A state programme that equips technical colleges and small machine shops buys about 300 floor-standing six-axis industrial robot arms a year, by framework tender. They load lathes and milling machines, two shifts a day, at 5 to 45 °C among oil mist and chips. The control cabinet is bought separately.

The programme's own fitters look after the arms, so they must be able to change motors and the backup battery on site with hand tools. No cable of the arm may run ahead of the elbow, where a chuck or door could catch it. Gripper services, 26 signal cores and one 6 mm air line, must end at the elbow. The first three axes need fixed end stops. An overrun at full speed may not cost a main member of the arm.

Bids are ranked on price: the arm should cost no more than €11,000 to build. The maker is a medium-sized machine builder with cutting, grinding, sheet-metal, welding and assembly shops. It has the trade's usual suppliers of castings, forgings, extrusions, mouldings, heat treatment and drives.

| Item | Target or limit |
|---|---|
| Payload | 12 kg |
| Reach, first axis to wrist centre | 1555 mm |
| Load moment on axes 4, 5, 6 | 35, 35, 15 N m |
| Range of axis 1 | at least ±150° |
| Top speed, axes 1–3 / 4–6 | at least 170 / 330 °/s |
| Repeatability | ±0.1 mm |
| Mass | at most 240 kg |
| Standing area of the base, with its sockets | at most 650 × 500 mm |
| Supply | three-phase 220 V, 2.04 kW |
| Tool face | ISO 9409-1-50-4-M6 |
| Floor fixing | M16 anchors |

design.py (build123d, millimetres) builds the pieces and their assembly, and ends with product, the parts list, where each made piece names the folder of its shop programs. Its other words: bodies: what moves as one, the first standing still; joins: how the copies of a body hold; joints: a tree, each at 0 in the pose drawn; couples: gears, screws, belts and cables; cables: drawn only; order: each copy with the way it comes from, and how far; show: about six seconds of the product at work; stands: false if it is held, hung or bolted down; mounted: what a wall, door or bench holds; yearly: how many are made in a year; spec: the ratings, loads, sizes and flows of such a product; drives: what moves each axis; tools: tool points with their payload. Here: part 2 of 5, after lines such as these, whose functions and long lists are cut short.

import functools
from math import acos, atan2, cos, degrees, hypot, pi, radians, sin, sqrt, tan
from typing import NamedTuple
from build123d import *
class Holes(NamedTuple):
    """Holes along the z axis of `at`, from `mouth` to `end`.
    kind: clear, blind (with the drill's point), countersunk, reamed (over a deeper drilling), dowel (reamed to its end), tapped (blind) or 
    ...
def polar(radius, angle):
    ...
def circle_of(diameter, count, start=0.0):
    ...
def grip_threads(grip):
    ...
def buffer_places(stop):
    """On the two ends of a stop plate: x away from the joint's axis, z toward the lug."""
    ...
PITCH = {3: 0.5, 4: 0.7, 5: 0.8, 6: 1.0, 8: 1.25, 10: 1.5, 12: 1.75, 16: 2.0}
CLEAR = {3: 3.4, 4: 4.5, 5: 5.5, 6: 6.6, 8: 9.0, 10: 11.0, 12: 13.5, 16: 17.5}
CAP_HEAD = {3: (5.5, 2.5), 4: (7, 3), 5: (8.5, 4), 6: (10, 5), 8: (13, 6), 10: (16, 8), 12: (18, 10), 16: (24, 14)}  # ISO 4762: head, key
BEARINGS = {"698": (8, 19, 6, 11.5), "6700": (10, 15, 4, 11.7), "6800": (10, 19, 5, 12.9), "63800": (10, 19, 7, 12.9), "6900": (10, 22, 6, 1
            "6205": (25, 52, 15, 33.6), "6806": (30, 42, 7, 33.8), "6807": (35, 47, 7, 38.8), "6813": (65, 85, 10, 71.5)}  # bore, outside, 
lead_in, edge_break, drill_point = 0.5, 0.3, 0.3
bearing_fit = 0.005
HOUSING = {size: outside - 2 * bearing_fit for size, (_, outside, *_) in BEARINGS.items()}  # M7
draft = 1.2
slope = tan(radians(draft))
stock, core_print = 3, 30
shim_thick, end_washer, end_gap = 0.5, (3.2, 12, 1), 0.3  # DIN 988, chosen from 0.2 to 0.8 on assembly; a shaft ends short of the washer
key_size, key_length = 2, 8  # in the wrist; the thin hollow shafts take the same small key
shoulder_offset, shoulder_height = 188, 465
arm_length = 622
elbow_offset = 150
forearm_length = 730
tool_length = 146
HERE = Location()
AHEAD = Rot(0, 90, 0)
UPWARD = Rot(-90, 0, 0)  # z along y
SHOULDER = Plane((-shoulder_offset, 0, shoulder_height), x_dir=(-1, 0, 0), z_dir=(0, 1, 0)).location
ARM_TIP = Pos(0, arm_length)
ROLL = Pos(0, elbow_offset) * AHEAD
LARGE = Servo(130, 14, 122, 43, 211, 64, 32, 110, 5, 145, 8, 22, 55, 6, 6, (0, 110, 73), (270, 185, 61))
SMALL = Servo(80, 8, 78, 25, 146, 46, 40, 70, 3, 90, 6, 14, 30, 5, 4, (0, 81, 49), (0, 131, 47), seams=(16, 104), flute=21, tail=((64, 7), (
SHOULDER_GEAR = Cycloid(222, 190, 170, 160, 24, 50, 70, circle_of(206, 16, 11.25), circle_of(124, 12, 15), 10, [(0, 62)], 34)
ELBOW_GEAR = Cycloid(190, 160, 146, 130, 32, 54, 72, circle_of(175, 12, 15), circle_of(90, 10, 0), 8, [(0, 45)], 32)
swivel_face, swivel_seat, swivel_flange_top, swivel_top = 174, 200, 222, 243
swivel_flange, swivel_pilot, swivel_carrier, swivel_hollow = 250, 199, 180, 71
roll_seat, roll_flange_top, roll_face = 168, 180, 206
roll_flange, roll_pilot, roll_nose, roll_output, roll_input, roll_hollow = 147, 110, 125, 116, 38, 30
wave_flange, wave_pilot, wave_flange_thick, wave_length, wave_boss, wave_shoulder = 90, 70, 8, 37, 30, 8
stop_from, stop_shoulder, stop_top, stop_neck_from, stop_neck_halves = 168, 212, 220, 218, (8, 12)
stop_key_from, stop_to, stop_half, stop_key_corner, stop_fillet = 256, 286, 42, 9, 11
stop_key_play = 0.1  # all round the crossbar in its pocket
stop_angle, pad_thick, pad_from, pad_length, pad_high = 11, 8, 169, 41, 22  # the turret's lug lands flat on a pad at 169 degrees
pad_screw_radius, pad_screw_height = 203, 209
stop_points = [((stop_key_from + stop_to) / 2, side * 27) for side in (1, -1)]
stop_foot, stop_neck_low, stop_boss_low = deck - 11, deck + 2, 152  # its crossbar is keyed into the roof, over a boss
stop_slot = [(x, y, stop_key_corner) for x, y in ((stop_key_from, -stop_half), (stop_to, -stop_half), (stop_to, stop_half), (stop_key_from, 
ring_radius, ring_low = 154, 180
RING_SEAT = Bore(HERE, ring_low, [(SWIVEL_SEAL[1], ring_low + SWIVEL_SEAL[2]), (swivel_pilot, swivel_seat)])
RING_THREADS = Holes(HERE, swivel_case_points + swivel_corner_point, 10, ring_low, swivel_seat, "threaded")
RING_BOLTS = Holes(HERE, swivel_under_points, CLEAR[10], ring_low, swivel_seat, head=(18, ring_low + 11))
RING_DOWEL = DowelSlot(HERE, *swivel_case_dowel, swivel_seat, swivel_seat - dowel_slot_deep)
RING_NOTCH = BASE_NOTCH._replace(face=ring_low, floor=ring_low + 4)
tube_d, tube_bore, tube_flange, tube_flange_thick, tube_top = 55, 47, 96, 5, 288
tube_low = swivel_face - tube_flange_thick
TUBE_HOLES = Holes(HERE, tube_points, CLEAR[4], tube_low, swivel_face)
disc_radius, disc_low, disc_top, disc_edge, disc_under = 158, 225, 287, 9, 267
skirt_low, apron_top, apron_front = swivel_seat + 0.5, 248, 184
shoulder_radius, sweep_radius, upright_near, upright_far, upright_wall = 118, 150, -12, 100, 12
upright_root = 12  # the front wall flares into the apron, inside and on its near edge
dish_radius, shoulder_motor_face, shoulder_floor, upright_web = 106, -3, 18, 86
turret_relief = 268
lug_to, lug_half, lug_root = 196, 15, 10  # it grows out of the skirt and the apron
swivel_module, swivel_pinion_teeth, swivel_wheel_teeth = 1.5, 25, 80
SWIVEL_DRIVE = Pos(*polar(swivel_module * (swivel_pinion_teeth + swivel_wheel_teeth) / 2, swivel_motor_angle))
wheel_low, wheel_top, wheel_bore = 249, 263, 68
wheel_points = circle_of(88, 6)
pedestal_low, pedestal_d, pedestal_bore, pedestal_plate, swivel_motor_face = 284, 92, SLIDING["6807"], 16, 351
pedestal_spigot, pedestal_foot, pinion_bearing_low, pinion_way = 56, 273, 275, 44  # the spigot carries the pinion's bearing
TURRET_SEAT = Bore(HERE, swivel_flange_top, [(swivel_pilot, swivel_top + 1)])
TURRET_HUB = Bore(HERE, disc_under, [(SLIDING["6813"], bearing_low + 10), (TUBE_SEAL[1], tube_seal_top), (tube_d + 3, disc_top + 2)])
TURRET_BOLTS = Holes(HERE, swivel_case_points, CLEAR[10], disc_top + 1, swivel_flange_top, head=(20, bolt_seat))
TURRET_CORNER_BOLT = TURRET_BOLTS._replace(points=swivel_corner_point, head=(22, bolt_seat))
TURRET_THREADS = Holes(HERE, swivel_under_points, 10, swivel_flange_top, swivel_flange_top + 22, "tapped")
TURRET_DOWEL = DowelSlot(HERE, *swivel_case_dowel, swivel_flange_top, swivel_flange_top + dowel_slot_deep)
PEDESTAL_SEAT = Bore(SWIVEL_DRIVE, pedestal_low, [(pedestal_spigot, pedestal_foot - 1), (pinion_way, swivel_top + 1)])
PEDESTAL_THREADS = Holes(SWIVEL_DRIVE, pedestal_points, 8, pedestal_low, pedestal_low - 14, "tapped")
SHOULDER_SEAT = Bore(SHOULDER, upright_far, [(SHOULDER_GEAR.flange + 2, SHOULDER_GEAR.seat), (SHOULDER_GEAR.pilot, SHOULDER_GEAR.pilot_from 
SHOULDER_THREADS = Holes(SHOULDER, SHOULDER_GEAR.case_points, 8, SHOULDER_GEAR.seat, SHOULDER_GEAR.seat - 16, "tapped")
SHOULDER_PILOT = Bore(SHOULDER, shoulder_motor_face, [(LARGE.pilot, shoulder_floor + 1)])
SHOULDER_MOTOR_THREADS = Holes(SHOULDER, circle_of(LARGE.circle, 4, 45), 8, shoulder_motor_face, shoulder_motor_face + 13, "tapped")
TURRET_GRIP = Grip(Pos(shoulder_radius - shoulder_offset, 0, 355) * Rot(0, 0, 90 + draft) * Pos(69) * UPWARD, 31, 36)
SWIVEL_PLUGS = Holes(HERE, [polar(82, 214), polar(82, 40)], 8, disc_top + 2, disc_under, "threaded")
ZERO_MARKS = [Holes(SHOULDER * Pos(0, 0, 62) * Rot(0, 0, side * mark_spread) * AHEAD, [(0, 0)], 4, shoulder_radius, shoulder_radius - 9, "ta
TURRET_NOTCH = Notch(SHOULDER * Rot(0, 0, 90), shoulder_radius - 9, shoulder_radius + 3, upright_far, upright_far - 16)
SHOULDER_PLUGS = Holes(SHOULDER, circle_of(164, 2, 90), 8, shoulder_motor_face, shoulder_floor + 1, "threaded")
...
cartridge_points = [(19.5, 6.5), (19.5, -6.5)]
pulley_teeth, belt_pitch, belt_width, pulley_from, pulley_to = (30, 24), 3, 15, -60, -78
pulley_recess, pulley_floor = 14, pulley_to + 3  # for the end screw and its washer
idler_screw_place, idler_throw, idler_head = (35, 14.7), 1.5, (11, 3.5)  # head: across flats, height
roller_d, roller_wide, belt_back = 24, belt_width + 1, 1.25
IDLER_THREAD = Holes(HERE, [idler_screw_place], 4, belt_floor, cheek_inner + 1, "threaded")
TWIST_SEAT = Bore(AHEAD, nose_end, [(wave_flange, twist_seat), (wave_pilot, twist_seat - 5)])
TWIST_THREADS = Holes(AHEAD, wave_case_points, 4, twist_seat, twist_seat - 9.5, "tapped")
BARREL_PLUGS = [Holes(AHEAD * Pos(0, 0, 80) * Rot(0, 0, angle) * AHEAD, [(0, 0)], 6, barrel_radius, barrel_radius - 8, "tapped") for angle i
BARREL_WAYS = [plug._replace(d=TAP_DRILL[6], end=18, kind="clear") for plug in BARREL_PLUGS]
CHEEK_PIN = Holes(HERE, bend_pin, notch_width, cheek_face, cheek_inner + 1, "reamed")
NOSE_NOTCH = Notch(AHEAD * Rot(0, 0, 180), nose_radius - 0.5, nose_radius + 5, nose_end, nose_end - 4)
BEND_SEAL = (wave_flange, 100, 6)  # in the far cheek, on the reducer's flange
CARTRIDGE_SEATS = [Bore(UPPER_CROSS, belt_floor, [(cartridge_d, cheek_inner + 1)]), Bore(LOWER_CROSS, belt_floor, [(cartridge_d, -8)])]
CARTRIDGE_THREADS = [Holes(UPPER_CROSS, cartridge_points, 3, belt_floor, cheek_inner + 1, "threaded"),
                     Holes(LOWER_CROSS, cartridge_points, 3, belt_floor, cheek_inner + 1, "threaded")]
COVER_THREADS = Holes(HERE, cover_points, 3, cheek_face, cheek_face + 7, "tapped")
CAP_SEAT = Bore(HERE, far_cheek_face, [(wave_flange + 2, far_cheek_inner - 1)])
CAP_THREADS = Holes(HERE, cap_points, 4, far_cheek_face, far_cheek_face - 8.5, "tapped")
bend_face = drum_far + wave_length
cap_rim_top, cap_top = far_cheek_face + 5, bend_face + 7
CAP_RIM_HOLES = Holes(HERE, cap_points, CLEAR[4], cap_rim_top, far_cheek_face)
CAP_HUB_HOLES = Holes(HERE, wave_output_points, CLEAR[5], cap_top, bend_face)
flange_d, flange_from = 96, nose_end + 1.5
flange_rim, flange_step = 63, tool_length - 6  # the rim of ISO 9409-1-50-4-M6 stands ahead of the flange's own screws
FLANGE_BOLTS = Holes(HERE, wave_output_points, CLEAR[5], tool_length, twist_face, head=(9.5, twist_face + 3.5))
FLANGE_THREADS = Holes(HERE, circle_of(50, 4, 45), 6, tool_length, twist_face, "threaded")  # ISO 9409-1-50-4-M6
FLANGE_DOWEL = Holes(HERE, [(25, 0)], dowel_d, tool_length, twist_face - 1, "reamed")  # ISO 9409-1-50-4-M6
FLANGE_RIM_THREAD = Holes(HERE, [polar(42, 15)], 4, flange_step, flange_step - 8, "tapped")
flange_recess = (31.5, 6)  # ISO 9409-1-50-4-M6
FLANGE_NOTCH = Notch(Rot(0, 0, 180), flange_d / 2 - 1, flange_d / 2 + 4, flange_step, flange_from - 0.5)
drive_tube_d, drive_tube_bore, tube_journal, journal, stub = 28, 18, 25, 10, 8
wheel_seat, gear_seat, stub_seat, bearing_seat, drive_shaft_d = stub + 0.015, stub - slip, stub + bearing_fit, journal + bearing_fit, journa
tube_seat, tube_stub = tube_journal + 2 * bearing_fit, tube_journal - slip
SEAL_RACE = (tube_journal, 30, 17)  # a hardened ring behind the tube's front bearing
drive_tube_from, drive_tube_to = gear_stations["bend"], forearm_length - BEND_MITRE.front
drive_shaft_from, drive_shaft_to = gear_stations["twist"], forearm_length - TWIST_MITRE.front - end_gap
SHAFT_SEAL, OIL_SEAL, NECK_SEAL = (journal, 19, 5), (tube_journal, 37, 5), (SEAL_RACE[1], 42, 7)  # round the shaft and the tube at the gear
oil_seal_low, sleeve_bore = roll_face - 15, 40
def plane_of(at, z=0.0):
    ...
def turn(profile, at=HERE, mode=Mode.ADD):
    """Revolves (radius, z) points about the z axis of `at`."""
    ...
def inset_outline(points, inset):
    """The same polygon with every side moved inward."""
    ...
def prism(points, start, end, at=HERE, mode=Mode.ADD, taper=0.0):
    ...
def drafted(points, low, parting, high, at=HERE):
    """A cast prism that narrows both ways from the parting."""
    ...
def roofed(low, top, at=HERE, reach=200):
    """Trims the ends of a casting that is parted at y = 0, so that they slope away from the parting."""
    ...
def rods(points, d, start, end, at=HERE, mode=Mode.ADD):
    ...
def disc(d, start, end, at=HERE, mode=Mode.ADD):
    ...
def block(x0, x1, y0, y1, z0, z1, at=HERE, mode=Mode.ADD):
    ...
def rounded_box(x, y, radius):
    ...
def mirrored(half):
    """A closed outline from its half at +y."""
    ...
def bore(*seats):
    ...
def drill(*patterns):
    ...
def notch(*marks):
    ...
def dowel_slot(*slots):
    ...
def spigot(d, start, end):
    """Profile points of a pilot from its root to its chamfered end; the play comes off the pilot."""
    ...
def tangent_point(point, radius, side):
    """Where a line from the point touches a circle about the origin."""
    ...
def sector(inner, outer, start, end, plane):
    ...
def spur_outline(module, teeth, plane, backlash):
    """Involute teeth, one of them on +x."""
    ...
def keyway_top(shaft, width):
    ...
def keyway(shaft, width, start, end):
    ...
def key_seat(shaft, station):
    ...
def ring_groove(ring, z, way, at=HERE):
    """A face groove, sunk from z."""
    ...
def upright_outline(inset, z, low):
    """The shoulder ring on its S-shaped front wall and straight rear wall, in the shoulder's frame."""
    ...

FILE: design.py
@functools.cache
def turret_disc():
    with BuildPart() as part:
        for keep in (Keep.TOP, Keep.BOTTOM):
            with BuildPart():
                turn([(0, skirt_low - 9), (ring_radius, skirt_low - 9), (ring_radius, disc_low - 1), (disc_radius, disc_low), (disc_radius, disc_top + 9), (0, disc_top + 9)])
                roofed(skirt_low - 2 * stock, disc_top + 1.5)
                split(bisect_by=Plane.XZ, keep=keep)
                fillet(edges().filter_by(GeomType.ELLIPSE).filter_by(lambda edge: edge.center().Z > disc_under), disc_edge)
    return part.part


@functools.cache
def turret_apron():
    with BuildPart() as part:
        near, far = (-apron_front, upright_near), (-apron_front + upright_far * slope, upright_far)
        prism([(-apron_front, 0), (near[0] + 0.3, near[1]), tangent_point(near, disc_radius - 0.5, 1), (0, 0), tangent_point(far, disc_radius - 0.5, -1), far], disc_low - 1, apron_top + 1)
        roofed(disc_low - 1, apron_top + 1)
    return part.part


@functools.cache
def turret_lug():
    low, wide, wall = skirt_low - stock, lug_half + lug_root + 2, ring_radius - 8
    with BuildPart() as part:
        side = [(wall, low), (lug_to, low), (lug_to, disc_low, 4), (disc_radius + 10, disc_low + 6), (wall, disc_low + 6)]
        drafted([(x - shoulder_offset, z - shoulder_height, *corner) for x, z, *corner in side], -wide, 0, wide, SHOULDER)
        prism(mirrored([(-wall, wide), (1 - ring_radius, wide), (1 - ring_radius, lug_half, lug_root), (-lug_to - 1, lug_half)]), low - 1, disc_low + 7, mode=Mode.INTERSECT)
    return part.part


@functools.cache
def turret_upright():
    with BuildPart() as part:
        for end in (upright_near, upright_far):
            loft([upright_outline(0, 0, disc_low + 6), upright_outline(abs(end) * slope, end, disc_low + 6)], ruled=True)
    return part.part


@functools.cache
def turret_casting(hollow=True):
    with BuildPart() as part:
        add(turret_upright())
        add(turret_pocket(), mode=Mode.SUBTRACT)
        turn([(0, upright_far), (shoulder_radius - 2.5, upright_far), (shoulder_radius - 3, upright_far + stock), (0, upright_far + stock)], SHOULDER)
        add([turret_disc(), turret_apron(), turret_lug()])
        fillet(edges().filter_by_position(Axis.Z, apron_top - 1, apron_top + 2).filter_by_position(Axis.X, upright_wall / 4 - apron_front, 1.5 * upright_wall - apron_front)
               .filter_by_position(Axis.Y, upright_near - 1, upright_web), upright_root)
        if not hollow:
            add(turret_upright())
        turn([(0, upright_near - 1), (dish_radius, upright_near - 1), (dish_radius - 2, shoulder_motor_face - stock), (0, shoulder_motor_face - stock)], SHOULDER, Mode.SUBTRACT)
        cavity = SHOULDER_GEAR.pilot / 2 - stock
        turn([(0, shoulder_floor), (cavity - 2, shoulder_floor, 4), (cavity, SHOULDER_GEAR.seat + stock), (SHOULDER_GEAR.flange / 2 - stock, SHOULDER_GEAR.seat + stock),
              (SHOULDER_GEAR.flange / 2 - stock + 1, upright_far + 9), (0, upright_far + 9)], SHOULDER, Mode.SUBTRACT)
    return part.part


@functools.cache
def turret_pocket():
    """The room between the upright's walls, under the ring; the rear wall stands back for the harness."""
    with BuildPart() as part:
        loft([upright_outline(upright_wall, upright_near - 1, apron_top - 9), upright_outline(upright_wall + 2, upright_web, apron_top - 9)], ruled=True)
        block(-shoulder_radius - 9, -shoulder_radius + upright_wall + 9, apron_top - shoulder_height, -40, upright_near - 2, upright_wall, SHOULDER)
        turn([(0, upright_near - 3), (shoulder_radius - 2, upright_near - 3), (shoulder_radius - 0.5, upright_web + 1), (0, upright_web + 1)], SHOULDER, Mode.SUBTRACT)
        disc(2 * lug_way_radius + lug_way_wide + 10, SHOULDER_STOP.low - stop_web, upright_web + 1, SHOULDER, Mode.SUBTRACT)
        prism(inset_outline(heel_room, -6), upright_web + 1, SHOULDER_STOP.low - stop_web, SHOULDER, Mode.SUBTRACT, draft)
    return part.part


@functools.cache
def turret_core():
    """The rim's wall grows toward the disc, which feeds it."""
    inner, seat = swivel_pilot / 2 - stock, swivel_flange_top - stock
    with BuildPart() as part:
        turn([(0, skirt_low - stock - 1), (ring_radius - 10, skirt_low - stock - 1), (ring_radius - 11, disc_under, 5), (131, disc_under, 5), (129, seat), (inner, seat),
              (inner, disc_under, 3), (tube_d / 2 - 2, disc_under), (tube_d / 2 - 2, disc_top + 3), (0, disc_top + 3)])
    return part.part


def lug_way(wide):
    with BuildSketch(plane_of(SHOULDER, SHOULDER_STOP.low)) as sketch:
        with BuildLine() as line:
            CenterArc((0, 0), lug_way_radius, 185, 130)
        SlotArc(line.line.edge(), wide)
    return sketch.sketch


def make_turret():
    with BuildPart() as part:
        add(turret_casting())
        add(turret_core(), mode=Mode.SUBTRACT)
        disc(2 * lug_to + 20, skirt_low - 9, skirt_low, mode=Mode.SUBTRACT)
        disc(turret_relief, skirt_low, swivel_flange_top, mode=Mode.SUBTRACT)
        disc(2 * shoulder_radius, upright_far, upright_far + 9, SHOULDER, Mode.SUBTRACT)
        disc(2 * dish_radius - 4, upright_near, shoulder_motor_face, SHOULDER, Mode.SUBTRACT)
        disc(pedestal_d + 2, pedestal_low, disc_top + 9, SWIVEL_DRIVE, Mode.SUBTRACT)
        extrude(lug_way(lug_way_wide), amount=SHOULDER_STOP.thick + 5, dir=(0, 1, 0), mode=Mode.SUBTRACT)
        prism(heel_room, SHOULDER_STOP.low, upright_far + 5, SHOULDER, Mode.SUBTRACT)
        bore(TURRET_SEAT, TURRET_HUB, PEDESTAL_SEAT, SHOULDER_SEAT, SHOULDER_PILOT)
        drill(TURRET_BOLTS, PEDESTAL_THREADS, SHOULDER_THREADS, SHOULDER_MOTOR_THREADS, SHOULDER_PLUGS, SWIVEL_PLUGS, grip_threads(TURRET_GRIP), *ZERO_MARKS)
        drill(TURRET_CORNER_BOLT, TURRET_THREADS, SHOULDER_STOP_THREADS, SHOULDER_STOP_DOWELS)
        dowel_slot(TURRET_DOWEL)
        notch(TURRET_NOTCH)
    return part.part


# ---------------------------------------------------------------- upper arm
def arm_outline(inset, z):
    root, tip = arm_root_radius - inset, arm_tip_radius - inset
    at_tip = lambda angle: (polar(tip, angle)[0], arm_length + polar(tip, angle)[1])
    along = lambda angle: polar(1, angle + 90)
    with BuildSketch(Plane.XY.offset(z)) as sketch:
        with BuildLine():
            ThreePointArc(polar(root, 178), (0, -root), polar(root, 8))
            Spline(polar(root, 8), *[(x - inset, y) for x, y in arm_front_edge], at_tip(-3), tangents=[along(8), along(-3)])
            ThreePointArc(at_tip(-3), at_tip(90), at_tip(188))
            Spline(at_tip(188), *[(x + inset, y) for x, y in reversed(arm_rear_edge)], polar(root, 178), tangents=[along(188), along(178)])
        make_face()
    return sketch.sketch


HUBS = ((HERE, SHOULDER_GEAR, root_opening), (ARM_TIP, ELBOW_GEAR, tip_opening))


@functools.cache
def upper_arm_casting():
    crest, foot, top = root_swell
    with BuildPart() as swell:
        loft([arm_outline(arm_insets[0][1] + 1 + k, z) for k, z in ((0, arm_near + 1), (5, top - 1))], ruled=True)
        turn([(0, top), (crest, top), (foot + 5, arm_near + 2), (0, arm_near + 2)], mode=Mode.INTERSECT)
    with BuildPart() as part:
        loft([arm_outline(inset, z) for z, inset in arm_insets], ruled=True)
        add(swell.part)
        for at, gear, opening in HUBS:
            turn([(0, hub_face - stock), (gear.carrier / 2 + 5, hub_face - stock), (gear.carrier / 2 + 6, arm_near + 1), (0, arm_near + 1)], at)
            turn([(0, arm_shoulder - 4), (opening / 2 + lid_rim + 4, arm_shoulder - 4), (opening / 2 + lid_rim + 2, lid_face + stock), (0, lid_face + stock)], at)
        for at, (inner, outer, start, end, top) in ((HERE, shoulder_lug), (ARM_TIP, elbow_lug)):
            loft([sector(inner + k, outer - k, start + k, end - k, plane_of(at, z)) for k, z in ((0, arm_parting), (0.8, top))], ruled=True)
        drafted(mirrored([(arm_root_radius - 10, mark_pad[0]), (arm_root_radius + 0.5, mark_pad[0], 2)]), arm_parting, arm_parting, mark_pad[1])
    return part.part


@functools.cache
def upper_arm_core():
    floor, roof = arm_near + arm_wall, arm_far - arm_wall
    with BuildPart() as part:
        loft([arm_outline(inset + arm_wall, z) for z, inset in ((floor, 7), (arm_parting + 3, 1), (arm_shoulder - 3, 9), (roof, 17))], ruled=True)
        turn([(0, arm_near), (port_d / 2 + 6, arm_near), (port_d / 2 + 4, port_ledge + 5), (0, port_ledge + 5)], PORT, Mode.SUBTRACT)
        disc(port_core, arm_near - 1, port_ledge + 6, PORT)
        disc(port_mouth, arm_near - 1, port_ledge - stock, PORT)
        for at, gear, opening in HUBS:
            turn([(0, arm_near), (opening / 2 + 3, arm_near), (opening / 2 + 1, hub_seat + 2), (0, hub_seat + 2)], at, Mode.SUBTRACT)
            turn([(0, arm_far), (opening / 2 + lid_rim + 6, arm_far), (opening / 2 + lid_rim + 4, roof - 5), (0, roof - 5)], at, Mode.SUBTRACT)
            disc(opening, roof - 6, lid_face + stock + 1, at)
    return part.part


def make_upper_arm():
    with BuildPart() as part:
        add(upper_arm_casting())
        add(upper_arm_core(), mode=Mode.SUBTRACT)
        for at, gear, opening in HUBS:
            disc(gear.carrier + 20, hub_face - 9, hub_face, at, Mode.SUBTRACT)
            disc(opening + 50, lid_face, lid_face + 9, at, Mode.SUBTRACT)
        bore(ROOT_SEAT, TIP_SEAT, PORT_SEAT)
        drill(ROOT_BOLTS, TIP_BOLTS, ROOT_LID_THREADS, TIP_LID_THREADS, CLAMP_HOLES, PORT_THREADS, ARM_MARKS, *ARM_FIXINGS, *SLOT_FIXINGS)
        dowel_slot(ROOT_DOWEL, TIP_DOWEL)
        notch(*ARM_NOTCHES)
    return part.part


# ---------------------------------------------------------------- elbow housing
case_knee = (case_front, case_low)
web_front = tangent_point(case_knee, elbow_radius, -1)


def web_outline(inset, z):
    """The round housing and the web that ties it to the gear case."""
    radius = elbow_radius - inset
    front, top = Vector(web_front).normalized() * radius, Vector(polar(radius, 75))
    knee = Vector(case_knee) - Vector(web_front).normalized() * inset
    with BuildSketch(Plane.XY.offset(z)) as sketch:
        with BuildLine():
            ThreePointArc(top, (-radius, 0), front)
            Polyline(front, knee, (knee.X - 9, case_low + 30), (case_rear + 6, case_low + 30), top)
        make_face()
    return sketch.sketch


@functools.cache
def elbow_casting():
    near_chamfer = 33
    with BuildPart() as case:
        top, low = case_top + stock, case_low
        section = [(-case_near, low + case_chamfer), (-case_near - near_chamfer, low + 2), (-elbow_parting, low - 1), (-elbow_far - stock, low + 1),
                   (-elbow_far - stock, top - case_chamfer - 4), (-elbow_far + case_chamfer - 2, top), (-elbow_parting, top + 2), (-case_near - case_chamfer, top), (-case_near, top - case_chamfer - 2)]
        prism(section, 0, 200, AHEAD)
        reach = 130
        plan = [(case_rear - stock - 3, elbow_parting), (case_rear - stock, elbow_parting + reach), (roll_seat + stock, elbow_parting + reach), (roll_seat + stock + 3, elbow_parting),
                (roll_seat + stock, elbow_parting - reach), (case_rear - stock, elbow_parting - reach)]
        prism([(x, -z) for x, z in plan], 0, 300, UPWARD, Mode.INTERSECT)
    with BuildPart() as cheek:
        low, inward_by = case_near + near_chamfer, Vector(web_front).normalized() * -cheek_wall
        loft([web_outline(0, elbow_parting), web_outline((elbow_parting - low) * slope, low)], ruled=True)
        way = (Vector(case_knee) - Vector(web_front)).normalized()
        foot = Vector(web_front) + inward_by - way * 90
        corner = foot + way * ((case_low - foot.Y) / way.Y)
        prism([(foot.X, foot.Y), (corner.X, case_low, 14), (case_rear + 3, case_low), (case_rear + 3, 150), (-150, 150), (-150, foot.Y)], elbow_parting, low - 1, mode=Mode.SUBTRACT, taper=-draft)
        toe = Vector(web_front) - way * cheek_toe
        split(bisect_by=Plane((toe.X, toe.Y, elbow_parting - 1), z_dir=way * (elbow_parting - low) + Vector(0, 0, (Vector(case_knee) - toe).length)))
    with BuildPart() as part:
        add([case.part, cheek.part])
        loft([web_outline(0, elbow_parting), web_outline((elbow_far + stock - elbow_parting) * slope, elbow_far + stock)], ruled=True)
        turn([(0, elbow_motor_face - stock), (elbow_boss, elbow_motor_face - stock), (elbow_boss + 3, elbow_parting - 8, 6), (elbow_radius - 4, elbow_parting - 5, 4), (elbow_radius, elbow_parting), (0, elbow_parting)])
        cavity = ELBOW_GEAR.pilot / 2 - stock
        turn([(0, elbow_floor), (cavity - 1.5, elbow_floor, 3), (cavity, ELBOW_GEAR.seat + stock), (ELBOW_GEAR.flange / 2 - stock, ELBOW_GEAR.seat + stock),
              (ELBOW_GEAR.flange / 2 - stock + 1, elbow_far + 9), (0, elbow_far + 9)], mode=Mode.SUBTRACT)
    return part.part


@functools.cache
def elbow_core():
    """The room of the three pinions and their wheels."""
    rear, front = case_rear + case_rear_wall, case_front - case_front_wall
    with BuildPart() as part:
        with BuildSketch(plane_of(ROLL, rear)):
            with Locations(((case_far_wall - elbow_far - case_near - case_wall) / 2, (case_wall - case_roof) / 2)):
                RectangleRounded(elbow_far - case_far_wall - case_near - case_wall, case_top - case_roof - case_low - case_wall, 22)
            with Locations(*motor_points.values()):
                Circle(SMALL.pilot / 2 - stock)
        extrude(amount=front - rear)
        disc(roll_pilot - 2 * stock, front - 1, roll_seat + 2 * stock + 1, ROLL)
    return part.part


def make_elbow_housing():
    with BuildPart() as front:
        block(case_front, 200, case_low - 9, 300, -120, 120)
        disc(2 * collar_radius, case_front, roll_seat, ROLL, Mode.SUBTRACT)
    with BuildPart() as part:
        add(elbow_casting())
        add([elbow_core(), front.part], mode=Mode.SUBTRACT)
        block(-200, 200, -200, 300, elbow_far, elbow_far + 9, mode=Mode.SUBTRACT)
        block(0, 200, case_top, case_top + 9, -120, 120, mode=Mode.SUBTRACT)
        disc(2 * elbow_boss + 8, elbow_motor_face - 9, elbow_motor_face, mode=Mode.SUBTRACT)
        block(case_rear - 9, case_rear, elbow_offset - 45, 300, -120, 120, mode=Mode.SUBTRACT)
        block(case_rear - 9, case_rear, case_low - 9, elbow_offset, -120, elbow_motor_face - 1, mode=Mode.SUBTRACT)
        bore(ELBOW_SEAT, ELBOW_PILOT, ROLL_SEAT, *WRIST_PILOTS)
        drill(ELBOW_THREADS, ELBOW_MOTOR_THREADS, ELBOW_PLUGS, ROLL_THREADS, WRIST_MOTOR_THREADS, CASE_PLUG, CASE_DRAIN, BRACKET_THREADS, SPLITTER_THREADS)
        drill(ELBOW_FIXING, ROLL_FIXING, ELBOW_STOP_THREADS, ELBOW_STOP_DOWELS, grip_threads(ELBOW_GRIP))
        notch(ELBOW_NOTCH, COLLAR_NOTCH)
    return part.part


# ---------------------------------------------------------------- forearm
forearm_end, skirt_core = neck_joint + neck_spigot, ROLL_SEAL[1] - 2 * stock
skirt_stock, centre_seat = 2, [(neck_core_end / 2 + 2.5, forearm_end), (neck_core_end / 2 - 0.5, forearm_end - 3 / tan(radians(30)))]  # for the tailstock
run_out = 6  # the cast rounds in which the cuts of skirt and neck flange end, so that neither leaves a sharp edge
forearm_nose = [(neck_flange_radius, neck_flange_from), (neck_flange_radius, neck_joint - lead_in), (neck_flange_radius - lead_in, neck_joint), *spigot(neck_pilot, neck_joint, forearm_end)]


@functools.cache
def forearm_casting():
    with BuildPart() as part:
        turn([(0, skirt_from - 9), (skirt_radius + skirt_stock, skirt_from - 9), (skirt_radius + skirt_stock, skirt_to - 1.5, run_out), (root_radii[0], skirt_to, 2), (root_radii[1], root_to - 2, 2), (tube_radii[0], root_to, 4),
              (tube_radii[1], neck_flange_from - 2, 3), (neck_flange_radius + 2, neck_flange_from, run_out), (neck_flange_radius + 2, forearm_end + 9), (0, forearm_end + 9)])
        roofed(skirt_from - stock - 1.5, forearm_end + stock + 1)
        for station in forearm_pads:
            turn([(0, 25), (pad_d / 2 + 3, 25), (pad_d / 2 - 1, pad_top, 1.5), (0, pad_top)], Pos(0, 0, station) * UPWARD)
    return part.part


@functools.cache
def forearm_core():
    with BuildPart() as part:
        turn([(0, skirt_from - 9), (skirt_core / 2, skirt_from - 9), (skirt_core / 2, roll_face - 6 - stock), (tube_core / 2, roll_face - 6 - stock), (tube_core / 2, root_to),
              (tube_radii[1] - forearm_wall, neck_flange_from - 16), (neck_core_end / 2, neck_flange_from + 4), (neck_core_end / 2, forearm_end + 9), (0, forearm_end + 9)])
        for station in forearm_pads:
            turn([(0, 40), (pad_d / 2 + 4, 40), (pad_d / 2, 28), (0, 28)], Pos(0, 0, station) * UPWARD, Mode.SUBTRACT)
    return part.part


def make_forearm():
    with BuildPart() as part:
        add(forearm_casting())
        add(forearm_core(), mode=Mode.SUBTRACT)
        turn([(0, skirt_from - 9), (skirt_radius + 9, skirt_from - 9), (skirt_radius + 9, skirt_to), (skirt_radius, skirt_to), (skirt_radius, skirt_from), (0, skirt_from)], mode=Mode.SUBTRACT)
        turn([(0, forearm_end), *centre_seat, (0, centre_seat[1][1])], mode=Mode.SUBTRACT)
        bore(SKIRT_SEAT)
        disc(roll_output + 2 * output_groove[2], *[output_groove[0] + side * output_groove[1] / 2 for side in (-1, 1)], mode=Mode.SUBTRACT)
        turn([(70, neck_flange_from - 2), (neck_flange_radius, neck_flange_from - 2), *forearm_nose[1:], (0, forearm_end), (0, forearm_end + 9), (70, forearm_end + 9)], mode=Mode.SUBTRACT)
        drill(FOREARM_BOLTS, NECK_BOLTS, NECK_DOWEL, PAD_THREADS)
        dowel_slot(FOREARM_ROOT_DOWEL)
        notch(SKIRT_NOTCH)
    return part.part


# ---------------------------------------------------------------- wrist body and fork
@functools.cache
def wrist_body_casting():
    flange = neck_flange_thick - neck_length
    with BuildPart() as part:
        disc(2 * drum_radius, drum_near - 9, drum_far + 9)
        roofed(drum_near - stock - 1, drum_far + stock + 1)
        with BuildPart():
            turn([(0, -neck_length - 9), (neck_flange_radius, -neck_length - 9), (neck_flange_radius, flange - 1, 2), (neck_radii[1], flange + 1, 6), (neck_radii[0], -50), (neck_radii[0], -10), (0, -10)], AHEAD)
            roofed(-neck_length - stock - 1, 0, AHEAD)
    return part.part


@functools.cache
def wrist_body_core():
    with BuildPart() as part:
        turn([(0, drum_near - 9), (trunnion_core / 2, drum_near - 9), (trunnion_core / 2, drum_floor), (drum_room / 2, drum_floor, 3), (drum_room / 2, drum_far + 9), (0, drum_far + 9)])
        disc(neck_core, -neck_length - 9, -10, AHEAD)
    return part.part

def make_wrist_body():
    with BuildPart() as part:
        add(wrist_body_casting())
        add(wrist_body_core(), mode=Mode.SUBTRACT)
        disc(2 * drum_radius + 4, drum_far, drum_far + 9, mode=Mode.SUBTRACT)
        disc(2 * drum_radius + 4, drum_near - 9, drum_near, mode=Mode.SUBTRACT)
        disc(2 * neck_flange_radius + 4, -neck_length - 9, -neck_length, AHEAD, Mode.SUBTRACT)
        bore(NECK_SEAT, BEND_SEAT, TRUNNION_SEAT)
        ring_groove(neck_ring, -neck_length, 1, AHEAD)
        drill(NECK_THREADS, BEND_THREADS, TRUNNION_THREADS, DRUM_PIN, *DRUM_PLUGS)
        dowel_slot(NECK_PIN)
    return part.part


def cheek_outline(plane):
    with BuildSketch(plane) as sketch:
        with BuildLine():
            ThreePointArc((0, cheek_radius), (-cheek_radius, 0), (0, -cheek_radius))
            for side in (1, -1):
                Line((0, side * cheek_radius), (cheek_knee - 18, side * cheek_radius))
                TangentArc((cheek_knee - 18, side * cheek_radius), (cheek_end - 0.6, side * cheek_end_half), tangent=(1, 0))
                Line((cheek_end - 0.6, side * cheek_end_half), (cheek_end, 0))
        make_face()
    return sketch.sketch


def fork_slab(inner, outer, reach=60):
    """A cheek whose faces slope away from the fork's parting, as (-z, y) points."""
    fall = reach * slope * (1 if outer > inner else -1)
    return [(-inner, 0), (-inner - fall, reach), (-outer + fall, reach), (-outer, 0), (-outer + fall, -reach), (-inner - fall, -reach)]


@functools.cache
def fork_casting():
    with BuildPart() as near:
        extrude(cheek_outline(Plane.XY.offset(-90)), amount=50, dir=(0, 0, 1))
        prism(fork_slab(cheek_inner, cheek_face - stock), -60, 120, AHEAD, Mode.INTERSECT)
    with BuildPart() as far:
        toe = (barrel_from + 8, 22)
        with BuildSketch(Plane.XY.offset(30)):
            Circle(far_cheek_radius)
            Polygon(*mirrored([tangent_point(toe, far_cheek_radius - 0.1, 1), toe, (toe[0] + 1, 0)]), align=None)
        extrude(amount=40)
        prism(fork_slab(far_cheek_inner, far_cheek_face + stock), -60, 120, AHEAD, Mode.INTERSECT)
    with BuildPart() as part:
        turn([(0, barrel_back - 0.5), (30, barrel_back + 2, 6), (barrel_radius, barrel_from, 4), (barrel_radius, barrel_seam - seam_deep), (barrel_radius - seam_deep, barrel_seam),
              (barrel_radius, barrel_seam + seam_deep), (barrel_radius, barrel_to), (barrel_radius - 2, nose_end + 9), (0, nose_end + 9)], AHEAD)
        roofed(0, nose_end + stock + 1, AHEAD)
        add([near.part, far.part])
        prism(mirrored([(barrel_back + 1, 0), (barrel_back + 2, cheek_end_half + 3), (cheek_end - 4, cheek_end_half - 2), (cheek_end - 3, 0)]), cheek_inner - 3, -15)
        prism(mirrored([(barrel_back + 3, 0), (barrel_back + 4, 22), (barrel_from + 6, 20), (barrel_from + 7, 0)]), 15, far_cheek_inner + 3)
    return part.part


@functools.cache
def fork_core():
    with BuildPart() as part:
        turn([(0, barrel_back + 5), (19, barrel_back + 6, 3), (20, twist_seat - 8), (wave_pilot / 2 - stock, twist_seat - 2), (wave_pilot / 2 - stock, twist_seat + stock),
              (wave_flange / 2 - stock, twist_seat + stock), (wave_flange / 2 - stock, nose_end + 9), (0, nose_end + 9)], AHEAD)
    return part.part


belt_pocket = [(cross_offset - 24, belt_room), (cross_offset, belt_end_room)]  # slots from the bend axis: length, radius
idler_room = roller_d + 2 * idler_throw + 2


def make_fork():
    with BuildPart() as part:
        add(fork_casting())
        add(fork_core(), mode=Mode.SUBTRACT)
        block(-60, 100, -60, 60, cheek_face - 9, cheek_face, mode=Mode.SUBTRACT)
        block(-60, 100, -60, 60, far_cheek_face, far_cheek_face + 9, mode=Mode.SUBTRACT)
        turn([(0, nose_end), (nose_radius, nose_end), (nose_radius, barrel_to), (70, barrel_to), (70, nose_end + 9), (0, nose_end + 9)], AHEAD, Mode.SUBTRACT)
        with BuildSketch(Plane.XY.offset(cheek_face)):
            for length, radius in belt_pocket:
                SlotCenterPoint((length / 2, 0), (length, 0), 2 * radius)
            with Locations(idler_screw_place):
                Circle(idler_room / 2)
        extrude(amount=belt_floor - cheek_face, mode=Mode.SUBTRACT)
        bore(TWIST_SEAT, CAP_SEAT, *CARTRIDGE_SEATS)
        disc(BEND_SEAL[1], far_cheek_inner - 1, far_cheek_inner + BEND_SEAL[2], mode=Mode.SUBTRACT)
        drill(TWIST_THREADS, COVER_THREADS, CAP_THREADS, IDLER_THREAD, CHEEK_PIN, *CARTRIDGE_THREADS, *BARREL_PLUGS, *BARREL_WAYS)
        notch(NOSE_NOTCH)
    return part.part


# ---------------------------------------------------------------- swivel parts
def make_clamp_ring():
    with BuildPart() as part:
        disc(2 * ring_radius, ring_low, swivel_seat)
        bore(RING_SEAT)
        drill(RING_THREADS, RING_BOLTS)
        dowel_slot(RING_DOWEL)
        notch(RING_NOTCH)
    return part.part


cable_tube_outside = [(tube_d / 2 - 1, tube_top), (tube_d / 2, tube_top - 2), (tube_d / 2, swivel_face + 8), *reversed(spigot(swivel_hollow, swivel_face, swivel_face + 8)),
                      (tube_flange / 2, swivel_face), (tube_flange / 2, tube_low + lead_in), (tube_flange / 2 - lead_in, tube_low)]


def tube_mouth(end, way):
    return [(tube_bore / 2 + 1.5, end), (tube_bore / 2, end + 1.5 * way)]


def make_cable_tube():
    with BuildPart() as part:
        turn(cable_tube_outside + tube_mouth(tube_low, 1) + tube_mouth(tube_top, -1)[::-1])
        drill(TUBE_HOLES)
    return part.part


pedestal_corner = 12


def make_motor_pedestal():
    with BuildPart() as part:
        turn([(0, pedestal_foot), *reversed(spigot(pedestal_spigot, pedestal_low, pedestal_foot)), (pedestal_d / 2, pedestal_low), (pedestal_d / 2, swivel_motor_face - 1), (0, swivel_motor_face - 1)])
        prism(rounded_box(LARGE.flange / 2, LARGE.flange / 2, pedestal_corner), swivel_motor_face - pedestal_plate, swivel_motor_face)
        bore(PEDESTAL_PILOT)
        ring_groove(pedestal_ring, pedestal_low, 1)
        drill(PEDESTAL_BOLTS, PEDESTAL_MOTOR_THREADS, PEDESTAL_PLUG, grip_threads(LEAD_GRIP))
    return part.part


# ---------------------------------------------------------------- end stops
STOP_BOLTS = Holes(HERE, stop_points, CLEAR[12], stop_top, stop_foot, head=(20, stop_top - 13))
STOP_PADS = [Rot(0, 0, side * stop_angle) * Plane((pad_screw_radius, -side * (lug_half + pad_thick), pad_screw_height), x_dir=(1, 0, 0), z_dir=(0, side, 0)).location for side in (1, -1)]
PAD_SCREW_THREADS = [Holes(place, [(0, 0)], 5, 0, -10, "tapped") for place in STOP_PADS]
nose_apex = (lug_half + pad_thick) / sin(radians(stop_angle))  # where the two flanks would meet
stop_key = inset_outline(stop_slot, stop_key_play)
stop_outline = mirrored([*[(x, (x - nose_apex) * tan(radians(stop_angle))) for x in (stop_from, stop_shoulder)], (stop_neck_from, stop_neck_halves[0], stop_fillet),
                         (stop_key[3][0], stop_neck_halves[1], stop_fillet), stop_key[3], stop_key[2]])


def make_stop_block():
    with BuildPart() as part:
        prism(stop_key, stop_foot, stop_neck_low)
        prism(stop_outline, stop_neck_low, stop_top)
        drill(STOP_BOLTS, *PAD_SCREW_THREADS)
    return part.part


PAD_HOLE = Holes(HERE, [(0, 0)], CLEAR[5], pad_thick, 0)
pad_middle = pad_from + pad_length / 2 - pad_screw_radius
pad_outline = [(x + pad_middle, y, radius) for x, y, radius in rounded_box(pad_length / 2, pad_high / 2, 2)]


def make_stop_pad():
    """Polyurethane of 95 Shore A. Its screw stands at the origin, outside the lug's path."""
    with BuildPart() as part:
        prism(pad_outline, 0, pad_thick)
        drill(PAD_HOLE)
    return part.part


def stop_bolts(stop):
    return Holes(HERE, stop.bolts, CLEAR[8], stop.thick, 0, head=(14, stop.thick - 8.5))


def stop_dowels(stop):
    d, length, driven = stop.dowel
    return Holes(HERE, stop.dowels, d + stop_dowel_play, 0, length - driven - 1, "reamed")


def buffer_threads(stop):
    return [Holes(place, [(0, 0)], stop.buffer.thread, 0, -stop.buffer.tail - 2, "tapped") for place in buffer_places(stop)]


def on_seat(stop, end, radius, ahead=0):
    """A point in line with the seat of a buffer, or so far from it toward the lug."""
    return tuple((buffer_places(stop)[end] * Pos(radius - stop.radius, 0, ahead)).position)[:2]


def make_stop_plate(stop, points, inner):
    with BuildPart() as part:
        prism([on_seat(stop, 0, inner - 9), *points, on_seat(stop, 1, inner - 9)], 0, stop.thick)
        disc(2 * inner, 0, stop.thick, mode=Mode.SUBTRACT)
        drill(stop_bolts(stop), stop_dowels(stop), *buffer_threads(stop))
    return part.part


def make_shoulder_stop():
    """Its heel takes the dowels in line with the blow."""
    stop, outer = SHOULDER_STOP, SHOULDER_STOP.radius + seat_rim
    return make_stop_plate(stop, [on_seat(stop, 0, outer), *shoulder_heel, on_seat(stop, 1, outer)], lug_way_radius - lug_way_wide / 2 + 1)


def make_elbow_stop():
    """A tab outside the lug's path takes the front dowel."""
    stop, tab, front, top = ELBOW_STOP, elbow_lug[1] + 6, case_front - 4, 127
    return make_stop_plate(stop, [(*on_seat(stop, 0, tab), 2), (*on_seat(stop, 0, tab, stop.buffer.length + 14), 4), (front, case_low + 4, 6), (front, top, 6), (case_rear, top, 20),
                                  (*on_seat(stop, 1, stop.radius + seat_rim + 6, -30), 20), on_seat(stop, 1, stop.radius + seat_rim)], elbow_lug[0] - 4)


def buffer_profile(buffer):
    """From the tip of its tail to its nose."""
    major, radius, tip = buffer.thread / 2, buffer.d / 2, 0.7 * PITCH[buffer.thread]
    return [(major - tip, -buffer.tail), (major, tip - buffer.tail), (major, 0), (radius, 0), (radius, buffer.length)]


def thread_relief(buffer):
    """Radius and width."""
    return buffer.thread / 2 - 0.8 * PITCH[buffer.thread], 2


def make_buffer(buffer):
    neck, wide = thread_relief(buffer)
    with BuildPart() as part:
        turn([(0, -buffer.tail), *buffer_profile(buffer), (0, buffer.length)])
        turn([(neck, -wide), (buffer.d, -wide), (buffer.d, 0), (neck, 0)], mode=Mode.SUBTRACT)
    return part.part


def make_shoulder_buffer():
    return make_buffer(SHOULDER_STOP.buffer)


def make_elbow_buffer():
    return make_buffer(ELBOW_STOP.buffer)


# ---------------------------------------------------------------- spur gears
# The wrist's are finish-hobbed in steel that is quenched and tempered as sold, so that no heat distorts their flanks.
# The pair of J1 bears 900 MPa at the peak, and is case-hardened to 60 HRC, which endures 1500. The lapping of its flanks is left out
class Gear(NamedTuple):
    """Teeth from `low` to `high`; the hub runs from `hub_from` to the teeth, and the bore from there to `bore_to`."""
    module: float
    teeth: int
    low: float
    high: float
    hub: float
    hub_from: float
    bore: float
    bore_to: float
    key: float = 0
    end_screw: int = 0
    screw_seat: float = 0
    thinning: float = 0.05  # its half of the backlash
    journal: tuple = ()  # (radius, z) points from the hub to the teeth


def wrist_pinion(axis):
    """Stations from the motor's face."""
    low = gear_stations[axis] - case_rear - 0.5
    high = max(low + gear_width + 1, SMALL.shaft_length + 3)
    return Gear(wrist_module, wrist_teeth[axis][0], low, high, 26, 7, SMALL.shaft, SMALL.shaft_length, SMALL.key, SMALL.end_screw, max(high - 4, SMALL.shaft_length + 3))


def wrist_wheel(axis, shaft, hub=0, hub_length=0):
    return Gear(wrist_module, wrist_teeth[axis][1], hub_length, hub_length + gear_width, hub, 0, shaft, hub_length + gear_width, key_size)


swivel_thinning, swivel_case_depth = 0.04, 0.3  # 0.06 of play at full reach
SWIVEL_WHEEL = Gear(swivel_module, swivel_wheel_teeth, wheel_low, wheel_top, 0, wheel_low, wheel_bore, wheel_top, thinning=swivel_thinning)
pinion_hub, pinion_seat, pinion_collar, pinion_neck = 34, BEARINGS["6807"][0] + 2 * bearing_fit, 38, 33  # the hob runs out in the neck
pinion_shoulder, pinion_teeth_from = swivel_motor_face - pinion_bearing_low, swivel_motor_face - wheel_top - 1
pinion_seat_from = pinion_shoulder - BEARINGS["6807"][2]
SWIVEL_PINION = Gear(swivel_module, swivel_pinion_teeth, pinion_teeth_from, swivel_motor_face - wheel_low + 1, pinion_hub, 19, LARGE.shaft, LARGE.shaft_length, LARGE.key, 6,
                     swivel_motor_face - wheel_low - 7, swivel_thinning,
                     ((pinion_hub / 2, pinion_seat_from - 1), (pinion_seat / 2, pinion_seat_from), (pinion_seat / 2, pinion_shoulder), (pinion_collar / 2, pinion_shoulder),
                      (pinion_collar / 2, pinion_shoulder + 2), (pinion_neck / 2, pinion_shoulder + 2), (pinion_neck / 2, pinion_teeth_from)))
ROLL_PINION, BEND_PINION, TWIST_PINION = (wrist_pinion(axis) for axis in ("roll", "bend", "twist"))
ROLL_WHEEL, BEND_WHEEL, TWIST_WHEEL = wrist_wheel("roll", roll_input, 48, 8), wrist_wheel("bend", tube_journal, 37, 8), wrist_wheel("twist", stub)
# The roll wheel and both gears of the drive tube slide on over a key, and a set screw holds each, so that they come off for service.
ROLL_SET_SCREW, WHEEL_SET_SCREW = [Holes(Pos(0, 0, gear.low / 2) * UPWARD, [(0, 0)], 4, gear.hub / 2, gear.bore / 2 - 1, "threaded") for gear in (ROLL_WHEEL, BEND_WHEEL)]
MITRE_SET_SCREW = Holes(Pos(0, 0, sum(HOLLOW_HUB[1:]) / 2) * UPWARD, [(0, 0)], 3, HOLLOW_HUB[0] / 2, tube_journal / 2 - 1, "threaded")
WHEEL_BOLTS = Holes(HERE, wheel_points, CLEAR[5], wheel_top, wheel_low, head=(9.5, wheel_top - 5))
key_relief = 4


def gear_hub(gear):
    return [(gear.hub / 2 - lead_in, gear.hub_from), (gear.hub / 2, gear.hub_from + lead_in), *(gear.journal or [(gear.hub / 2, gear.low)])]


def gear_hollow(gear):
    """The bore as (radius, z) points, from the teeth's end back to the hub's."""
    hole = gear.bore / 2
    inside = [(hole + lead_in, gear.high), (hole, gear.high - lead_in)]
    if gear.end_screw:
        clear, head = CLEAR[gear.end_screw] / 2, CAP_HEAD[gear.end_screw][0] / 2 + 0.5
        inside = [(head, gear.high), (head, gear.screw_seat)] * (gear.screw_seat < gear.high) + [(clear, gear.screw_seat), (clear, gear.bore_to)]
        inside += [(relief_radius(gear), gear.bore_to), (relief_radius(gear), keyway_end(gear)), (hole, keyway_end(gear))]
    return inside + [(hole, gear.hub_from + lead_in), (hole + lead_in, gear.hub_from)]


def relief_radius(gear):
    """The groove in which a blind keyway runs out."""
    return keyway_top(gear.bore, gear.key) + 0.5


def keyway_end(gear):
    return gear.bore_to - key_relief * bool(gear.end_screw)


def make_spur_gear(gear, holes=None):
    with BuildPart() as part:
        extrude(spur_outline(gear.module, gear.teeth, Plane.XY.offset(gear.low), gear.thinning), amount=gear.high - gear.low, dir=(0, 0, 1))
        if gear.hub:
            turn([(0, gear.hub_from), *gear_hub(gear), (0, gear.low)])
        turn([(0, gear.high), *gear_hollow(gear), (0, gear.hub_from)], mode=Mode.SUBTRACT)
        if gear.key:
            keyway(gear.bore, gear.key, gear.hub_from, keyway_end(gear))
        if holes:
            drill(holes)
    return part.part


def make_swivel_wheel():
    return make_spur_gear(SWIVEL_WHEEL, WHEEL_BOLTS)


def make_swivel_pinion():
    return make_spur_gear(SWIVEL_PINION)


def make_roll_pinion():
    return make_spur_gear(ROLL_PINION)


def make_bend_pinion():
    return make_spur_gear(BEND_PINION)


def make_twist_pinion():
    return make_spur_gear(TWIST_PINION)


def make_roll_wheel():
    return make_spur_gear(ROLL_WHEEL, ROLL_SET_SCREW)


def make_bend_wheel():
    return make_spur_gear(BEND_WHEEL, WHEEL_SET_SCREW)


def make_twist_wheel():
    return make_spur_gear(TWIST_WHEEL)


# ---------------------------------------------------------------- wrist shafts
tube_bearing_stations = (roll_face - 8, forearm_length - neck_bearing - BEARINGS["6205"][2])
shaft_rear_bearing, shaft_front_bearing = drive_tube_from + SHAFT_SEAL[2], forearm_length - twist_shoulder - BEARINGS["698"][2]
shaft_steady = (shaft_rear_bearing + shaft_front_bearing) / 2
tube_keys = (drive_tube_from + 14, drive_tube_to - 11)
mitre_key = TWIST_MITRE.back - key_length / 2 - 0.1  # from the apex
shaft_keys = (drive_shaft_from + 5, forearm_length - mitre_key)
inner_seat = HOUSING["6800"] / 2
tube_shoulders = (tube_bearing_stations[0] + BEARINGS["6805"][2], tube_bearing_stations[1] - SEAL_RACE[2])
sleeve_end = tube_bearing_stations[1] - shim_thick
neck_seal_low = sleeve_end - NECK_SEAL[2] - 0.5


def shaft_end(end, way, *steps):
    """Seats (diameter, z of the shoulder) from a chamfered end inward."""
    points, z = [(steps[0][0] / 2 - lead_in, end)], end + way * lead_in
    for d, shoulder in steps:
        points += [(d / 2, z), (d / 2, shoulder)]
        z = shoulder
    return points


def tube_end(end, seat_from, shoulder, floor, way):
    """The outside and the inside of one end of the drive tube, each from the end inward."""
    return (shaft_end(end, way, (tube_stub, seat_from), (tube_seat, shoulder)),
            [(inner_seat + edge_break, end), (inner_seat, end + way * edge_break), (inner_seat, floor), (drive_tube_bore / 2, floor)])


TUBE_REAR = tube_end(drive_tube_from, oil_seal_low - 2, tube_shoulders[0], shaft_rear_bearing + BEARINGS["6800"][2], 1)
TUBE_FRONT = tube_end(drive_tube_to, forearm_length - neck_bearing, tube_shoulders[1], shaft_front_bearing, -1)
TUBE_MIDDLE = [(drive_tube_d / 2, shoulder) for shoulder in tube_shoulders]
# The three fast lips rub at up to 7.9 m/s, and are of FKM. That at the wrist runs on its race; the lands of the others are induction hardened to 55 HRC and plunge ground: from, to
OIL_LAND, SHAFT_LAND = [(low - 3, low + seal[2] + 1) for low, seal in ((oil_seal_low, OIL_SEAL), (drive_tube_from, SHAFT_SEAL))]
SHAFT_REAR = shaft_end(drive_shaft_from, 1, (wheel_seat, drive_shaft_from + gear_width))
SHAFT_FRONT = shaft_end(drive_shaft_to, -1, (gear_seat, forearm_length - twist_shoulder), (stub_seat, shaft_front_bearing))
SHAFT_MIDDLE = shaft_end(SHAFT_REAR[-1][1], 1, (drive_shaft_d, shaft_front_bearing))
SHAFT_THREAD = Holes(HERE, [(0, 0)], 3, drive_shaft_to, drive_shaft_to - 8, "tapped")
sleeve_outside = [*reversed(spigot(neck_pilot, forearm_end, sleeve_end))]
sleeve_inside = [(NECK_SEAL[1] / 2 + edge_break, sleeve_end), (NECK_SEAL[1] / 2, sleeve_end - edge_break), (NECK_SEAL[1] / 2, neck_seal_low), (sleeve_bore / 2, neck_seal_low)]


def make_drive_tube():
    with BuildPart() as part:
        turn(TUBE_REAR[0] + TUBE_MIDDLE + TUBE_FRONT[0][::-1] + TUBE_FRONT[1] + TUBE_REAR[1][::-1])
        for station in tube_keys:
            key_seat(tube_journal, station)
    return part.part


def make_drive_shaft():
    with BuildPart() as part:
        turn([(0, drive_shaft_from), *SHAFT_REAR, *SHAFT_MIDDLE, *SHAFT_FRONT[::-1], (0, drive_shaft_to)])
        drill(SHAFT_THREAD)
        for station in shaft_keys:
            key_seat(stub, station)
    return part.part


def make_neck_sleeve():
    """The forearm's spigot presses it and a shim on the outer ring of the tube's front bearing."""
    with BuildPart() as part:
        turn(sleeve_outside[::-1] + sleeve_inside + [(sleeve_bore / 2, forearm_end)])
    return part.part


cartridge_back = belt_floor - cartridge_thick
cross_bearing_stations = (cartridge_back, cartridge_nose - 6)
cross_keys = ((pulley_from + pulley_floor) / 2, -mitre_key)
cross_collar, cross_end, cross_tip = 13, pulley_floor + 0.5, -TWIST_MITRE.front - end_gap
PULLEY_THREAD = Holes(HERE, [(0, 0)], 3, cross_end, cross_end + 8, "tapped")
MITRE_THREAD = Holes(HERE, [(0, 0)], 3, cross_tip, cross_tip - 8, "tapped")
CROSS_OUTER = shaft_end(cross_end, 1, (gear_seat, pulley_from), (bearing_seat, cartridge_back + 6)) + [(cross_collar / 2, cartridge_back + 6)]
CROSS_INNER = shaft_end(cross_tip, -1, (gear_seat, cartridge_nose), (bearing_seat, cartridge_nose - 6)) + [(cross_collar / 2, cartridge_nose - 6)]
cartridge_blank_radius, cartridge_waist = hypot(cartridge_tongue[0], cartridge_tongue[1] / 2) + 0.2, 19


def cartridge_seat(end, way):
    outside, width = HOUSING["6900"], BEARINGS["6900"][2]
    return [(outside / 2 + edge_break, end), (outside / 2, end + way * edge_break), (outside / 2, end + way * width), (cartridge_waist / 2, end + way * width)]


cartridge_outside = [*reversed(spigot(cartridge_d, belt_floor, cartridge_nose)), (cartridge_blank_radius, belt_floor), (cartridge_blank_radius, cartridge_back)]
groove_radius = cartridge_d / 2 - cartridge_groove[2]
groove_from, groove_to = (cartridge_groove[0] + side * cartridge_groove[1] / 2 for side in (-1, 1))
CARTRIDGE_HOLES = Holes(HERE, cartridge_points, CLEAR[3], cartridge_back, belt_floor)


def make_cross_shaft():
    with BuildPart() as part:
        turn([(0, cross_end), *CROSS_OUTER, *CROSS_INNER[::-1], (0, cross_tip)])
        drill(PULLEY_THREAD, MITRE_THREAD)
        for station in cross_keys:
            key_seat(stub, station)
    return part.part


def cartridge_flange(plane=Plane.XY):
    with BuildSketch(plane) as sketch:
        Circle(cartridge_collar / 2)
        Rectangle(*cartridge_tongue, align=(Align.MIN, Align.CENTER))
        fillet(sketch.vertices().filter_by(lambda v: 1 < v.X < cartridge_collar / 2), 8)
        fillet(sketch.vertices().group_by(Axis.X)[-1], 3.5)
    return sketch.sketch


def make_cartridge():
    with BuildPart() as part:
        turn(cartridge_outside + cartridge_seat(cartridge_back, 1) + cartridge_seat(cartridge_nose, -1)[::-1])
        extrude(cartridge_flange(Plane.XY.offset(cartridge_back)), amount=50, dir=(0, 0, 1), mode=Mode.INTERSECT)
        turn([(groove_radius, groove_from), (cartridge_d, groove_from), (cartridge_d, groove_to), (groove_radius, groove_to)], mode=Mode.SUBTRACT)
        drill(CARTRIDGE_HOLES)
    return part.part


idler_top = (pulley_from + pulley_to - BEARINGS["63800"][2]) / 2
idler_seat = journal - 0.03  # room for retaining compound
idler_corners = circle_of(idler_head[0] / cos(radians(30)), 6)
IDLER_SHANK = shaft_end(belt_floor, -1, (idler_seat, idler_top))
IDLER_HOLE = Holes(HERE, [(idler_throw, 0)], CLEAR[4], idler_top - idler_head[1], belt_floor)


def make_idler_bush():
    with BuildPart() as part:
        turn([(0, belt_floor), *IDLER_SHANK, (0, idler_top)])
        prism(idler_corners, idler_top, IDLER_HOLE.mouth)
        drill(IDLER_HOLE)
    return part.part


roller_from, roller_to = ((pulley_from + pulley_to + side * roller_wide) / 2 for side in (-1, 1))
roller_ledge, roller_bore = idler_top + BEARINGS["63800"][2], 17
roller_outside = [(roller_d / 2 - lead_in, roller_from), (roller_d / 2, roller_from + lead_in), (roller_d / 2, roller_to)]
roller_inside = [(HOUSING["63800"] / 2 + edge_break, roller_from), (HOUSING["63800"] / 2, roller_from + edge_break), (HOUSING["63800"] / 2, roller_ledge), (roller_bore / 2, roller_ledge)]


def make_idler_roller():
    with BuildPart() as part:
        turn(roller_outside + [(roller_bore / 2, roller_to)] + roller_inside[::-1])
    return part.part


# Turned faces, each from its end of the piece inward.
cap_radius = far_cheek_radius - 0.5
cap_socket = [(wave_pilot / 2 + lead_in, far_cheek_face - 4), (wave_pilot / 2, far_cheek_face - 4 + lead_in), (wave_pilot / 2, bend_face), (0, bend_face)]
cap_skirt = [*reversed(spigot(wave_flange + 2, far_cheek_face, far_cheek_face - 4)), (cap_radius, far_cheek_face), (cap_radius, cap_rim_top - 1)]
cap_dome = [(38, cap_top), (46, cap_rim_top), (cap_radius - 1, cap_rim_top), (cap_radius, cap_rim_top - 1)]
flange_skirt = [(wave_pilot / 2 + lead_in, flange_from), (wave_pilot / 2, flange_from + lead_in), (wave_pilot / 2, twist_face), (0, twist_face)]
flange_back = [(flange_d / 2 - 1, flange_from), (flange_d / 2, flange_from + 1), (flange_d / 2, flange_step - 2)]
flange_front = [(flange_rim / 2 - lead_in, tool_length), (flange_rim / 2, tool_length - lead_in), (flange_rim / 2, flange_step), (flange_d / 2 - 2, flange_step), (flange_d / 2, flange_step - 2)]
flange_socket = [(flange_recess[0] / 2 + lead_in, tool_length), (flange_recess[0] / 2, tool_length - lead_in), (flange_recess[0] / 2, tool_length - flange_recess[1]), (0, tool_length - flange_recess[1])]
port_cover_face, port_cover_radius = port_ledge - port_cover_thick, port_d / 2 - 0.3
port_cover_rim = [(port_cover_radius - lead_in, port_ledge), (port_cover_radius, port_ledge - 1), (port_cover_radius, port_cover_face)]
PORT_COVER_HOLES = Holes(HERE, PORT_THREADS.points, CLEAR[3], port_cover_face, port_ledge)

trunnion_cap_outside = [*reversed(spigot(HOUSING["6806"], trunnion_cap_seat, trunnion_bearing_low)), (trunnion_cap_d / 2, trunnion_cap_seat), (trunnion_cap_d / 2, trunnion_cap_face)]
trunnion_cap_inside = [(TRUNNION_SEAL[1] / 2 + edge_break, trunnion_bearing_low), (TRUNNION_SEAL[1] / 2, trunnion_bearing_low - edge_break), (TRUNNION_SEAL[1] / 2, trunnion_seal_low),
                       (cartridge_d / 2 + 1, trunnion_seal_low), (cartridge_d / 2 + 1, trunnion_cap_face)]


def make_trunnion_cap():
    with BuildPart() as part:
        turn(trunnion_cap_outside + trunnion_cap_inside[::-1])
        drill(TRUNNION_CAP_HOLES)
    return part.part


def make_bend_cap():
    with BuildPart() as part:
        turn([(0, cap_top), *cap_dome[:-1], *cap_skirt[::-1], *cap_socket])
        drill(CAP_RIM_HOLES, CAP_HUB_HOLES)
    return part.part


def make_tool_flange():
    with BuildPart() as part:
        turn([*flange_skirt[::-1], *flange_back, *flange_front[-2::-1], *flange_socket])
        drill(FLANGE_BOLTS, FLANGE_THREADS, FLANGE_DOWEL, FLANGE_RIM_THREAD)
        notch(FLANGE_NOTCH)
    return part.part


def make_round_cover():
    with BuildPart() as part:
        turn([(0, port_ledge), *port_cover_rim, (0, port_cover_face)])
        drill(PORT_COVER_HOLES)
    return part.part


# ---------------------------------------------------------------- sheet pieces, each flat on z = 0
def pierce(sketch, thick, *patterns):
    """A blank with round holes: (points, diameter)."""
    extrude(sketch, amount=thick, dir=(0, 0, 1))
    for points, d in patterns:
        rods(points, d, 0, thick, mode=Mode.SUBTRACT)
